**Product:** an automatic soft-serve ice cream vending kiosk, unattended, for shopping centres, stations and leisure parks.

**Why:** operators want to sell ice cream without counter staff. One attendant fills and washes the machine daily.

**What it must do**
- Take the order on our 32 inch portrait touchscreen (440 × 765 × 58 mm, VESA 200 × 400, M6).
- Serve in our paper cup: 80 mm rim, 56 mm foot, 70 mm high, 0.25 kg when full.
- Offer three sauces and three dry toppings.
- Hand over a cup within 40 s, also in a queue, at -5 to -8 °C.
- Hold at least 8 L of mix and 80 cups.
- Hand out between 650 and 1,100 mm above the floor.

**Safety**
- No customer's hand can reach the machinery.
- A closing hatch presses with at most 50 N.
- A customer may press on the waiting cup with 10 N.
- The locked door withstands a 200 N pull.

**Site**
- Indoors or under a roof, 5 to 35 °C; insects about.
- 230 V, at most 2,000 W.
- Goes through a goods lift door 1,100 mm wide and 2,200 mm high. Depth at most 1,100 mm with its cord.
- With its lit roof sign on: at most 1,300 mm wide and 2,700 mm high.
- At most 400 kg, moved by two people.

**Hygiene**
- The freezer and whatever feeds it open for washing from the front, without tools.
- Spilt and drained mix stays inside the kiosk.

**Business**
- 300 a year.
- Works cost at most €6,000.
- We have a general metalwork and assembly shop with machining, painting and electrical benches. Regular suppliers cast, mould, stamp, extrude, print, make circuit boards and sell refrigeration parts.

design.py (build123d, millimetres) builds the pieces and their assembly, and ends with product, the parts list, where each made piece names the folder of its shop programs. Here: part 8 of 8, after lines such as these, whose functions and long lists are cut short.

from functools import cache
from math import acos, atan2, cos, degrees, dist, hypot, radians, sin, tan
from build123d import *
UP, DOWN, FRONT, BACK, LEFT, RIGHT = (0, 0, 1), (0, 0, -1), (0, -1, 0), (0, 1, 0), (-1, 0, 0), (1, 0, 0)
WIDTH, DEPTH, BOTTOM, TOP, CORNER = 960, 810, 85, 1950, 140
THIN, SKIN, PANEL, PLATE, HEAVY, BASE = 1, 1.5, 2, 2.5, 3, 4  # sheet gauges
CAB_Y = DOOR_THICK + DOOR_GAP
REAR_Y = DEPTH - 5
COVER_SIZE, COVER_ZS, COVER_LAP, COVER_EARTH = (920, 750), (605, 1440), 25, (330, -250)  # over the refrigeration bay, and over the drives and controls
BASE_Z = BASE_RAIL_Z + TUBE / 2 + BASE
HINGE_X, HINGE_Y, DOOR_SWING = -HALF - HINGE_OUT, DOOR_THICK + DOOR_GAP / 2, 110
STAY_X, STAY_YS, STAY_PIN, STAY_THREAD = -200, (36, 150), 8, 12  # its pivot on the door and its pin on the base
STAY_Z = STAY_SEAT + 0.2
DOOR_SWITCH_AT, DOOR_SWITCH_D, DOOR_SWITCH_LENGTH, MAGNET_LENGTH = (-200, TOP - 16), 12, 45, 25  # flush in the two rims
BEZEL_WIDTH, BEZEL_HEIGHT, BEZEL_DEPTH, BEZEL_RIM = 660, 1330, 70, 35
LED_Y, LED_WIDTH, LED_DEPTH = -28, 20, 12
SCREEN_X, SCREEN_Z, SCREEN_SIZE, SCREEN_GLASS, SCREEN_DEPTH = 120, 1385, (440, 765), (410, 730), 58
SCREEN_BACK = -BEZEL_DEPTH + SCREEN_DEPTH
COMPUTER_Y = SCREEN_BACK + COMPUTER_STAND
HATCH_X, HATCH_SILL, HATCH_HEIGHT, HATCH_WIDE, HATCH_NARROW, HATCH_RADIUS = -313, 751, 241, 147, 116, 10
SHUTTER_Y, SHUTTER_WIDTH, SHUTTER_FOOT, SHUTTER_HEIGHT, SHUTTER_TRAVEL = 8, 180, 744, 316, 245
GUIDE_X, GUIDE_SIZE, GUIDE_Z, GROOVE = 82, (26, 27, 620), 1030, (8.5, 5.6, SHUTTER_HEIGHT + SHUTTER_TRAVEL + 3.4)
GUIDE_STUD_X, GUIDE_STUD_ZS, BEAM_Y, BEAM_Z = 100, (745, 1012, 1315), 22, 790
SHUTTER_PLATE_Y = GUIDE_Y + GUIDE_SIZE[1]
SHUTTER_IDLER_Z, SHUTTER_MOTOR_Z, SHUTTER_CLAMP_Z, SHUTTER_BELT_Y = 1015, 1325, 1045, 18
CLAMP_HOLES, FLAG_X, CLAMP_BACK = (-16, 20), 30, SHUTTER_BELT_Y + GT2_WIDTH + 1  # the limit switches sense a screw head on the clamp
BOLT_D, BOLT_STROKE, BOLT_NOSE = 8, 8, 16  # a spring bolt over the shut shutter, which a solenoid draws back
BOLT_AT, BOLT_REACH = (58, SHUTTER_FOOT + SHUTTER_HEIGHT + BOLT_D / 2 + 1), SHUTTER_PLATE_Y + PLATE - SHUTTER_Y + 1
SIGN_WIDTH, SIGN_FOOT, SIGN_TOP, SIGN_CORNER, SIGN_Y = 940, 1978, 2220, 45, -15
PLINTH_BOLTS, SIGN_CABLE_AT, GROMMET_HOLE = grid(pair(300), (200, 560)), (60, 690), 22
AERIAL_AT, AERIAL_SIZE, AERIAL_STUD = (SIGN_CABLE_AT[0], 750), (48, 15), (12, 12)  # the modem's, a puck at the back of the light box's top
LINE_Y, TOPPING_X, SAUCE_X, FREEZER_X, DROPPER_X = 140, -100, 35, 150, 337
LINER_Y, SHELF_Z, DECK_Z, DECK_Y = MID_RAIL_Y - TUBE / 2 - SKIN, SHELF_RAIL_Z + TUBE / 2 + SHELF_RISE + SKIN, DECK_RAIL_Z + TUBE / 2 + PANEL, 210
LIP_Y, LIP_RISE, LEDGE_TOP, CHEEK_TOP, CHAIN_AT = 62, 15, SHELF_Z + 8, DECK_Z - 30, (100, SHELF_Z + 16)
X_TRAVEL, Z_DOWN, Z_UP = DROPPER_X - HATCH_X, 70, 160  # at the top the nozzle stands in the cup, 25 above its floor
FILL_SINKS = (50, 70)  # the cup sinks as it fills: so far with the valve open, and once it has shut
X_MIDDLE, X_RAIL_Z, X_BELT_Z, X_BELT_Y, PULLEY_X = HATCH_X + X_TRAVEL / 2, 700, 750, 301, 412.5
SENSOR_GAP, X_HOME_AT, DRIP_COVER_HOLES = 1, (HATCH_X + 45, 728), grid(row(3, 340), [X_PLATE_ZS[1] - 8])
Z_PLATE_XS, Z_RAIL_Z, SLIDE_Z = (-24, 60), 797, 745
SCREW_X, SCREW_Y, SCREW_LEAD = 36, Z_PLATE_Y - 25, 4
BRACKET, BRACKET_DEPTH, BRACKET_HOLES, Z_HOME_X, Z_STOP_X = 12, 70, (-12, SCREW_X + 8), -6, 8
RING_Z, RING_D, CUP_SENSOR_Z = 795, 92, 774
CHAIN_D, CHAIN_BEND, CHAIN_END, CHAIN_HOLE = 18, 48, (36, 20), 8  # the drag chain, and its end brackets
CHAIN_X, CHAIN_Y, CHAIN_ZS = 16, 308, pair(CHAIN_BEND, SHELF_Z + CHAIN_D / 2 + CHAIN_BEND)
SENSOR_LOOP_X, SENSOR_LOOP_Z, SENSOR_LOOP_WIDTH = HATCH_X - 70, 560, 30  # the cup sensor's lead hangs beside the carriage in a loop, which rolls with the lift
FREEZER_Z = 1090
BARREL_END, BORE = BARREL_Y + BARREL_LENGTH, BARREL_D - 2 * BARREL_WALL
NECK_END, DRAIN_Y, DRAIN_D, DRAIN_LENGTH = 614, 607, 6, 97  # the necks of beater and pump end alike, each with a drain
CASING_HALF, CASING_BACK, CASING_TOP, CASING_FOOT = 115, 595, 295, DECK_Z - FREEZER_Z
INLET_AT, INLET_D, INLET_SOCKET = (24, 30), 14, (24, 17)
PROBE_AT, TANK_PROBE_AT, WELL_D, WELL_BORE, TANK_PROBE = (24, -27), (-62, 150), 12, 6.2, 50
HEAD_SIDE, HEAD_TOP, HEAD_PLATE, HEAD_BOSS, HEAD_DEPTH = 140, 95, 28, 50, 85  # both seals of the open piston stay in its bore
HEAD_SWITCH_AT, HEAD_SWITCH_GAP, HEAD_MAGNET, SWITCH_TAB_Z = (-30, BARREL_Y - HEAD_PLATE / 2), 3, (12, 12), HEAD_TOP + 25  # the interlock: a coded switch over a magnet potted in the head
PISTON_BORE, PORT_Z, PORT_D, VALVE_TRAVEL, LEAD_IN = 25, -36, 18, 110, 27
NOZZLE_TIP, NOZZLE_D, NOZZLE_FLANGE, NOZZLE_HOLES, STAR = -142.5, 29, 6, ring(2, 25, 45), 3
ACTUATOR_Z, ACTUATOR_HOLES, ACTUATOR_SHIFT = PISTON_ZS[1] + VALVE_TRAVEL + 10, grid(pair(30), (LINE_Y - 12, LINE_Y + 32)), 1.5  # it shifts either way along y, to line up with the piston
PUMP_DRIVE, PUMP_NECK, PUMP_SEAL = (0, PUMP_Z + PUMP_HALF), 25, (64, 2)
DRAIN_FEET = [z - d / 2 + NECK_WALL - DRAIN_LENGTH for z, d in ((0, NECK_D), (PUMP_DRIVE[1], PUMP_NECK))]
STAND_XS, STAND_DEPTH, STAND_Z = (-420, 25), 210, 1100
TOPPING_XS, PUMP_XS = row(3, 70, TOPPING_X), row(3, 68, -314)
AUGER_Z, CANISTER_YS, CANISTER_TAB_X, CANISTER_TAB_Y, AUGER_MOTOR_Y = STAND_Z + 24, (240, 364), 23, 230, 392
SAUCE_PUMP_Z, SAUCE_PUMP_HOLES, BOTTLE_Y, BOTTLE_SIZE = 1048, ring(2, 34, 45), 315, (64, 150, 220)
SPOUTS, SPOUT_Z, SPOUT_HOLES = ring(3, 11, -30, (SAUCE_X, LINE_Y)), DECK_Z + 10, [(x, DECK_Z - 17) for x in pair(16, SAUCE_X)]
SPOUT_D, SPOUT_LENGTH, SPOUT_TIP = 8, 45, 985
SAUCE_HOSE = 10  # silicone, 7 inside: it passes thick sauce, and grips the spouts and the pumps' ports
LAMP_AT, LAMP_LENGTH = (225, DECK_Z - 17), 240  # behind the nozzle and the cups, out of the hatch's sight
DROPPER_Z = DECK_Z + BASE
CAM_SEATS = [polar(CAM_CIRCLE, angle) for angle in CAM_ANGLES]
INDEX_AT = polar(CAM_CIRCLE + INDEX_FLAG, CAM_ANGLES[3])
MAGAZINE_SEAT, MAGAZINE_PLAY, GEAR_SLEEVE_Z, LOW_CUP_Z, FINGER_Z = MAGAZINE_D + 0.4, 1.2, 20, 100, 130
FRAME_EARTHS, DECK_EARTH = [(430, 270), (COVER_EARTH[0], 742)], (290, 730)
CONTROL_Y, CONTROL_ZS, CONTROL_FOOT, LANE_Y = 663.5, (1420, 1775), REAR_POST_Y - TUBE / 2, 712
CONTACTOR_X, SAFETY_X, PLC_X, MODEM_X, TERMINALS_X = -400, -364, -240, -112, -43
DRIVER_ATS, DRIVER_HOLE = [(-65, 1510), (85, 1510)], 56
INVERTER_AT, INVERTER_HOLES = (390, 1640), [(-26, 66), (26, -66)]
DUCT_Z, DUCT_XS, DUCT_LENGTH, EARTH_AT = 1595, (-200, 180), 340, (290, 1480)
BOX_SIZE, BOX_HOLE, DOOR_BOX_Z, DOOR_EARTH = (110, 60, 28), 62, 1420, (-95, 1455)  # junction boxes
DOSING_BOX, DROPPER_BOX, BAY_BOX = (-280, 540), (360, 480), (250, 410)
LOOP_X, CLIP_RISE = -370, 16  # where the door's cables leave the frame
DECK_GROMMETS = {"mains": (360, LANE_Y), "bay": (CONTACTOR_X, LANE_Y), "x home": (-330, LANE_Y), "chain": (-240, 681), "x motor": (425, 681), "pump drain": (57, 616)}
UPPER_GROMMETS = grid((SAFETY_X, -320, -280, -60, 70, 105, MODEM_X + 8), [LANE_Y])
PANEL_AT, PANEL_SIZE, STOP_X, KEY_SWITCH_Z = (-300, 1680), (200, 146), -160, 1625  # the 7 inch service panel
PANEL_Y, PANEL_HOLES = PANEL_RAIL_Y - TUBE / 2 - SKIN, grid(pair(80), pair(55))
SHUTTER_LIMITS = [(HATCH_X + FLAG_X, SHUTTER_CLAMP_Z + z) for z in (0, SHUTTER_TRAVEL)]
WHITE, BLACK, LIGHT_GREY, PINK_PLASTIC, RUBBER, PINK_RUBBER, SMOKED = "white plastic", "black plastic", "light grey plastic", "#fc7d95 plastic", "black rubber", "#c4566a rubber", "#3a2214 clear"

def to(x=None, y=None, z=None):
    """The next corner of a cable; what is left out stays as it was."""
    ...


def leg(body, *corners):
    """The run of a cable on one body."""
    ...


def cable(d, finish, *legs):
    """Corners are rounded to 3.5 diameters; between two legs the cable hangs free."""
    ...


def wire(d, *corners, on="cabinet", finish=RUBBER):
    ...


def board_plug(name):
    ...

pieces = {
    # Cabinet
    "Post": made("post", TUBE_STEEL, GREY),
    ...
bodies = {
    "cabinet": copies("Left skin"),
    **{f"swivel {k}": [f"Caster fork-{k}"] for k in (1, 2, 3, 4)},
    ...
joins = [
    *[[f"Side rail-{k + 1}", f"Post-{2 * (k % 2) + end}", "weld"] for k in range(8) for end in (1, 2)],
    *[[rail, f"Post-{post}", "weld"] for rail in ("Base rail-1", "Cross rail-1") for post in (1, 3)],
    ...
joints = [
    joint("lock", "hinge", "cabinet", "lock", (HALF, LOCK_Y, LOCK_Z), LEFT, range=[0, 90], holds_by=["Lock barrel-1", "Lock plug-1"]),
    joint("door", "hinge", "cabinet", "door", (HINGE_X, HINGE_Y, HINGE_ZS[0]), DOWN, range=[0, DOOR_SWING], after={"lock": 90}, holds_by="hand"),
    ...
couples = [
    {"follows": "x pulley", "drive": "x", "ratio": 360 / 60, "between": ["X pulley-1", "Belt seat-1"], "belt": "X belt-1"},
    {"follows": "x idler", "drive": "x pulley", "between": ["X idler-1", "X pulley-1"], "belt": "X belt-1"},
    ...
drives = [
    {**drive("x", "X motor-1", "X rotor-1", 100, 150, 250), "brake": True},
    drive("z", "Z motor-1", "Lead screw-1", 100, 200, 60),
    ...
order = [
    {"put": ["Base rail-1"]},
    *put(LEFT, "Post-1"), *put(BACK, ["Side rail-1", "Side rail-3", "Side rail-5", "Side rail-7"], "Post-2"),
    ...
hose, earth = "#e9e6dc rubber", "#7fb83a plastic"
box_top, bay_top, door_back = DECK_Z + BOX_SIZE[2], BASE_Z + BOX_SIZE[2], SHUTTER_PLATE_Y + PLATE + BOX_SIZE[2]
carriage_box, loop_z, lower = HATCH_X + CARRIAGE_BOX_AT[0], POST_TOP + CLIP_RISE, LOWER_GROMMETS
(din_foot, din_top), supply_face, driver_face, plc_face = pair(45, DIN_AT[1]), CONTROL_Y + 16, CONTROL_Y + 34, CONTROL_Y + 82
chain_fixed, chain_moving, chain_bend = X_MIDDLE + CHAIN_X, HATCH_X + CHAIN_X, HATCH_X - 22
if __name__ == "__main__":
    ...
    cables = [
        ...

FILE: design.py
        wire(3, (405, 220, 300), to(y=235), to(x=FRAME_EARTHS[0][0], y=250, z=BASE_Z + 2), to(y=FRAME_EARTHS[0][1] - 4.5), finish=earth),
        wire(3, (EARTH_AT[0], CONTROL_Y + 2, EARTH_AT[1] - 4.5), to(z=1465), to(y=lower["earth"][1], z=1440), to(z=1080), to(y=760, z=1030), to(z=DECK_Z + 2), to(y=DECK_EARTH[1] + 4.5), finish=earth),
        *[wire(3, (x + 4.5, y, z + 2), to(x=x + 30), to(y=790, z=z + 50), to(x=COVER_EARTH[0], y=REAR_Y - 2, z=cover + COVER_EARTH[1] - 25), to(z=cover + COVER_EARTH[1] - 4.5), finish=earth)
          for (x, y), z, cover in zip((FRAME_EARTHS[1], DECK_EARTH), (BASE_Z, DECK_Z), COVER_ZS)],
        # 24 V and signals on the control plate
        wire(4, (-170, supply_face, 1530), to(y=703), to(x=-200, z=1560), to(z=din_foot)),  # supply to PLC
        wire(5, (-170, supply_face, 1470), to(y=703), to(x=SAFETY_X - 6, z=1560), to(z=din_foot)),  # to the safety relay
        wire(6, (-170, supply_face, 1495), to(y=728), to(x=CONTACTOR_X + 15, z=1590), to(z=1651)),  # to the contactor
        wire(6, (CONTACTOR_X, CONTROL_Y + 90, 1685), to(y=780), to(x=board_plug("supply")[0], z=board_plug("supply")[2]), board_plug("supply")),  # contactor to the output board
        wire(5, (SAFETY_X, 740, din_foot), to(z=1435), to(x=-87, y=681), to(z=1464.5)),  # safety relay to the drivers
        wire(5, (-17, 688, 1535), to(x=37)),
        wire(3.5, (SAFETY_X, 741, din_top), to(z=1750), to(x=CONTACTOR_X), to(z=1713)),  # the contactor's coil and its feedback
        wire(3.5, (SAFETY_X + 6, 690, din_foot), to(z=1628), to(x=-310), to(z=din_foot)),  # safety relay to PLC
        wire(6, (-335, plc_face, 1705), to(y=792), to(x=CONTACTOR_X - 10), to(y=CONTROL_Y + 90)),  # PLC to the relays for compressor, fan and valves, and back from the bay's switches
        wire(5, (-180, plc_face, 1666), to(y=768), to(x=300, z=1610), to(x=INVERTER_AT[0] - 36)),  # PLC to inverter: run, fault and load
        *[wire(3.5, (start, 722, din_foot), to(z=z), to(x=x), to(y=driver_face)) for start, (x, _), z in zip((-145, -157), DRIVER_ATS, (1525, 1505))],  # step and direction
        wire(8, (-150, plc_face, 1710), to(y=792), to(x=board_plug("PLC")[0], z=board_plug("PLC")[2]), board_plug("PLC")),
        wire(3.5, (-140, 705, din_top), to(z=1749), to(x=MODEM_X), to(z=din_top)),
        wire(5, (PANEL_AT[0], PANEL_Y, PANEL_AT[1]), to(y=600), to(z=1805), to(*UPPER_GROMMETS[2]), to(z=din_top)),
        wire(4, (STOP_X, PANEL_Y + 38, PANEL_AT[1] + 5), to(y=450), to(z=1850), to(SAFETY_X + 3, LANE_Y), to(z=din_top)),  # stop button and key switch
        wire(3.5, (STOP_X, PANEL_Y + 38, KEY_SWITCH_Z), to(y=320), to(z=PANEL_AT[1] - 5), to(y=PANEL_Y + 38)),
        wire(3.5, (DOOR_SWITCH_AT[0], CAB_Y + DOOR_SWITCH_LENGTH, DOOR_SWITCH_AT[1]), to(y=LANE_Y), to(x=SAFETY_X - 3, z=1890), to(z=din_top)),
        wire(3.5, (FREEZER_X + HEAD_SWITCH_AT[0], HEAD_SWITCH_AT[1], FREEZER_Z + HEAD_TOP + HEAD_SWITCH_GAP + DOOR_SWITCH_LENGTH), to(z=1253), to(x=26), to(y=570), to(z=1378),
             to(x=SAFETY_X, y=640), to(*lower["head"]), to(z=din_foot)),  # head switch
        wire(3.5, (SAFETY_X, 728, din_foot), to(z=1620), to(x=lower["lamp"][0], y=752), to(y=lower["lamp"][1], z=1490), to(z=1320), to(x=424, y=540, z=1100), to(z=DECK_Z + 8),
             to(y=DECK_Y - 14), to(z=LAMP_AT[1]), to(x=LAMP_AT[0] + LAMP_LENGTH / 2)),  # UV lamp
        # Carrier
        wire(6, (*lower["x motor"], 1464.5), to(z=1385), to(x=DECK_GROMMETS["x motor"][0]), to(z=660), to(x=PULLEY_X, y=400.5), to(z=716.5)),
        wire(3.5, (*lower["x home"], din_foot), to(z=930), to(x=X_HOME_AT[0], y=440), to(z=X_HOME_AT[1]), to(y=339)),

        cable(8, RUBBER, leg("cabinet", (*lower["chain"], 1464.5), to(z=1360), to(x=DECK_GROMMETS["chain"][0]), to(z=760), to(x=CHAIN_AT[0], y=400), to(z=CHAIN_AT[1]), to(y=CHAIN_Y),
                             to(x=chain_fixed + 30, z=CHAIN_ZS[0]), to(x=chain_bend - CHAIN_BEND), to(z=CHAIN_ZS[1]), to(x=chain_bend)),
              leg("carriage", (chain_moving - CHAIN_END[0] / 2, CHAIN_Y, CHAIN_ZS[1]), to(x=carriage_box + 60), to(z=664), to(x=carriage_box + 25))),
        {"d": CHAIN_D, "finish": BLACK, "through": [
            ["cabinet", (chain_fixed - CHAIN_END[0] / 2, CHAIN_Y, CHAIN_ZS[0]), LEFT], ["cabinet", (chain_bend, CHAIN_Y, CHAIN_ZS[0]), LEFT], ["cabinet", (chain_bend - CHAIN_BEND, CHAIN_Y, sum(CHAIN_ZS) / 2), UP],
            ["cabinet", (chain_bend, CHAIN_Y, CHAIN_ZS[1]), RIGHT], ["carriage", (chain_moving - CHAIN_END[0] / 2, CHAIN_Y, CHAIN_ZS[1]), RIGHT]]},
        wire(4, (carriage_box - 25, 303, 651), to(x=HATCH_X - 42), to(y=215, z=600), to(x=HATCH_X, y=205, z=584), to(x=HATCH_X + SCREW_X), to(y=SCREW_Y - 26), on="carriage"),  # Z motor
        wire(3.5, (carriage_box - 25, 308, 658), to(x=HATCH_X - 55), to(y=SCREW_Y, z=630), to(z=590), to(x=HATCH_X + Z_HOME_X), to(z=615), on="carriage"),
        cable(3.5, RUBBER, leg("carriage", (carriage_box - 20, 303, 672), to(SENSOR_LOOP_X, SCREW_Y + SENSOR_LOOP_WIDTH, 676), to(z=SENSOR_LOOP_Z), to(y=SCREW_Y), to(z=600)),
              leg("lift", (SENSOR_LOOP_X, SCREW_Y, SLIDE_Z), to(z=CUP_SENSOR_Z), to(x=HATCH_X))),
        # Dosing
        wire(10, (DOSING_BOX[0], 570, 1016), to(y=620), to(z=1320), to(*lower["dosing"]), to(z=board_plug("dosing")[2]), board_plug("dosing")),
        *[wire(4, (-240, y, box_top), to(z=AUGER_Z), to(x=x), to(y=AUGER_MOTOR_Y + 93)) for x, y in zip(TOPPING_XS, (520, 535, 550))],
        *[wire(3.5, (start, 510, 1014), to(y=490), to(x=x, y=450, z=SAUCE_PUMP_Z), to(y=DECK_Y + 75)) for x, start in zip(PUMP_XS, (-325, -295, -250))],
        wire(4, (-260, 560, box_top), to(z=1160), to(x=18), to(y=175), to(z=FREEZER_Z + ACTUATOR_Z + VALVE_TRAVEL + 90), to(x=FREEZER_X - 20)),  # valve actuator
        # Dropper, mix pump and probes
        wire(7, (385, 495, box_top), to(z=1365), to(y=560), to(x=lower["dropper"][0], y=670), to(y=LANE_Y), to(z=board_plug("dropper")[2]), board_plug("dropper")),
        wire(6, (402, 495, box_top), to(z=1335), to(*lower["sensors"]), to(z=1450), to(y=765, z=1520), to(x=200, z=1580), to(x=PLC_X), to(y=LANE_Y, z=1615), to(z=din_foot)),
        wire(4, (DROPPER_X + CAM_SEATS[0][0], 465, box_top), to(z=1175), to(y=LINE_Y + CAM_SEATS[0][1]), to(z=1143)),
        wire(3.5, (DROPPER_X, 465, box_top), to(z=DROPPER_Z + LOW_CUP_Z), to(y=252)),
        wire(3.5, (405, 450, 1014), to(y=400), to(x=434, y=300), to(y=LINE_Y + INDEX_AT[1]), to(z=935), to(x=DROPPER_X + INDEX_AT[0]), to(z=961)),
        wire(3, (325, 495, box_top), to(z=1302), to(y=620), to(x=196), to(z=FREEZER_Z + PROBE_AT[1]), to(x=FREEZER_X + PROBE_AT[0]), to(y=CASING_BACK + PLATE + 6)),
        wire(3, (342, 495, box_top), to(z=1310), to(y=620), to(x=FREEZER_X + TANK_PROBE_AT[0]), to(z=FREEZER_Z + TANK_PROBE_AT[1]), to(y=CASING_BACK + PLATE + 6)),
        wire(4, (360, 495, box_top), to(z=FREEZER_Z + PUMP_DRIVE[1]), to(x=310, y=730), to(x=FREEZER_X + 17.5)),
        # Sign, and the aerial's lead beside its cable
        wire(3, (*UPPER_GROMMETS[6], din_top), to(z=1900), to(SIGN_CABLE_AT[0] - 5, SIGN_CABLE_AT[1]), to(z=2100), to(*AERIAL_AT, 2160), to(z=SIGN_TOP - AERIAL_STUD[1])),
        wire(5, board_plug("sign"), to(y=LANE_Y), to(z=1850), to(*SIGN_CABLE_AT, 1900), to(z=2020), to(y=280), to(y=220, z=1990), to(y=172)),
        wire(4, (SIGN_CABLE_AT[0], 148, 1990), to(y=82)),
        # Loop at the hinge: power, data and earth
        cable(8, RUBBER, leg("cabinet", board_plug("door"), to(y=LANE_Y), to(z=loop_z - 3), to(x=LOOP_X + 4, y=470), to(y=150), to(z=1400)),
              leg("door", (-290, 150, 1400), to(z=1440), to(y=door_back))),
        cable(7, RUBBER, leg("cabinet", (*UPPER_GROMMETS[1], din_top), to(z=loop_z - 3), to(x=LOOP_X - 4, y=560), to(y=165), to(x=-400, z=1750), to(z=1400)),
              leg("door", (-340, 135, 1400), to(z=1440), to(y=door_back))),
        cable(4, earth, leg("cabinet", (*UPPER_GROMMETS[3], 1704), to(z=1875), to(x=LOOP_X, y=500), to(y=400, z=loop_z + 5), to(y=120), to(x=-420, z=1750), to(z=1400)),
              leg("door", (HATCH_X + DOOR_EARTH[0], 38, 1410), to(z=DOOR_EARTH[1] - 4.5))),
        # In the door
        wire(6, (-280, 55, DOOR_BOX_Z + 30), to(z=1700), to(x=SCREEN_X - 35), to(y=COMPUTER_Y + 16, z=1675), to(z=1648), on="door"),  # computer
        wire(4.5, (SCREEN_X, COMPUTER_Y + 16, 1648), to(z=1690), to(y=SCREEN_BACK), on="door"),
        wire(4, (-258, 55, 1442), to(x=-142), to(y=LED_Y + LED_DEPTH), on="door"),
        wire(4, (HATCH_X, door_back, 1400), to(y=115), to(z=SHUTTER_MOTOR_Z + 17.5), on="door"),
        wire(3.5, (-265, door_back, 1415), to(y=120), to(x=HATCH_X + BOLT_AT[0], z=BOLT_AT[1]), to(y=SHUTTER_PLATE_Y + PLATE + 50), on="door"),  # shutter bolt
        *[wire(3.5, (start, door_back, 1400), to(y=y), to(x=x, z=z), to(y=CLAMP_BACK + 47.5), on="door") for (x, z), start, y in zip(SHUTTER_LIMITS, (-268, -283), (105, 90))],
        *[wire(3.5, (HATCH_X + hand * 55, 48, 1398), to(x=HATCH_X + hand * 125), to(x=HATCH_X + hand * 142, y=BEAM_Y, z=1300), to(z=BEAM_Z), to(x=HATCH_X + hand * (GUIDE_X + 44)), on="door") for hand in (-1, 1)],
        cable(3, RUBBER, leg("door", (-355, 48, DOOR_BOX_Z + 30), to(z=1490), to(y=22), to(z=1180)), leg("shutter", (-383, 15, 1050), to(z=SHUTTER_FOOT - 4))),  # contact edge
        # Sauce hoses, and the hoses from the two necks' drains; they are pushed over their ends
        *[wire(SAUCE_HOSE, (x, BOTTLE_Y - 40, STAND_Z + 6), to(z=1380), to(x=x - 14, y=DECK_Y - 17), to(z=SAUCE_PUMP_Z + 39), finish=hose) for x in PUMP_XS],
        *[wire(SAUCE_HOSE, (x + 14, DECK_Y - 17, SAUCE_PUMP_Z + 39), to(z=z), to(*spout), to(z=SPOUT_TIP + SPOUT_LENGTH), finish=hose) for x, z, spout in zip(PUMP_XS, (1460, 1445, 1430), SPOUTS)],
        wire(8, (FREEZER_X, DRAIN_Y, FREEZER_Z + DRAIN_FEET[0]), to(z=900), to(x=180, y=355, z=560), to(z=400), finish=hose),
        wire(8, (FREEZER_X, DRAIN_Y, FREEZER_Z + DRAIN_FEET[1]), to(z=1145), to(*DECK_GROMMETS["pump drain"], 1100), to(z=900), to(x=140, y=355, z=560), to(z=400), finish=hose),
    ]

    product = {
        "name": "Automatic soft-serve ice cream vending kiosk with a two-axis cup carrier robot",
        "yearly": 300,
        "pieces": pieces,
        "bodies": bodies,
        "joins": joins,
        "joints": joints,
        "loops": [{"between": ["stay", "cabinet"], "type": "slot", "at": (STAY_X, STAY_YS[1], STAY_Z), "axis": UP, "along": BACK}],
        "stops": [
            {"joint": "door", "at": DOOR_SWING, "between": ["Stay-1", "Stay pin-1"]},
            {"joint": "shutter", "at": 0, "between": ["Shutter-1", "Left guide-1"]},
            {"joint": "shutter", "at": SHUTTER_TRAVEL, "between": ["Shutter-1", "Left guide-1"]},
            {"joint": "z", "at": -Z_DOWN, "between": ["Lift slide-1", "Z stop screw-1"]},
            {"joint": "z", "at": Z_UP, "between": ["Cup holder-1", "Lift bracket-2"]},
        ],
        "couples": couples,
        "drives": drives,
        "tools": [{"on": "Cup holder-1", "at": (HATCH_X, LINE_Y, RING_Z), "payload_kg": 0.25}],
        "carries": [{"on": ["Cup holder-1"], "newtons": 10}],
        "cables": cables,
        "order": order,
        "show": [
            {"move": {"x": X_TRAVEL}, "seconds": 1.2},
            {"move": {"z": 110}, "seconds": 0.3},
            {"move": {"cam 1": 360}, "seconds": 0.4},
            {"move": {"x": FREEZER_X - HATCH_X, "z": 0}, "seconds": 0.5},
            {"move": {"z": Z_UP}, "seconds": 0.4},
            {"move": {"valve": VALVE_TRAVEL}, "seconds": 0.3},
            {"move": {"z": Z_UP - FILL_SINKS[0], "beater": 720, "pump gear": 1080, "fan": 1440}, "seconds": 1, "steady": True},
            {"move": {"z": Z_UP - FILL_SINKS[1], "valve": 0}, "seconds": 0.4, "steady": True},
            {"move": {"z": 0}, "seconds": 0.2},
            {"move": {"x": SAUCE_X - HATCH_X}, "seconds": 0.3},
            {"move": {"sauce 1": 360, "sauce 2": 360, "sauce 3": 360}, "seconds": 0.4},
            {"move": {"x": TOPPING_X - HATCH_X}, "seconds": 0.3},
            {"move": {"auger 1": 360, "auger 2": 360, "auger 3": 360}, "seconds": 0.4},
            {"move": {"x": 0}, "seconds": 0.5},
            {"move": {"bolt": BOLT_STROKE}, "seconds": 0.1},
            {"move": {"shutter": SHUTTER_TRAVEL}, "seconds": 0.9},
        ],
        "spec": {
            "size": [None, DEPTH + BEZEL_DEPTH, None],  # the crest stands out to the left and above
            "grams": 320000, "volts": 230, "watts": 2000,
            "flows": [{"of": "ice cream", "bar": 1.5, "in": (FREEZER_X + INLET_AT[0], BARREL_END + 5, FREEZER_Z + INLET_AT[1]), "out": (FREEZER_X, LINE_Y, FREEZER_Z + NOZZLE_TIP + 1),
                       "open": {"valve": VALVE_TRAVEL}, "shut": {"valve": 0}, "bore": 8}],
        },
    }
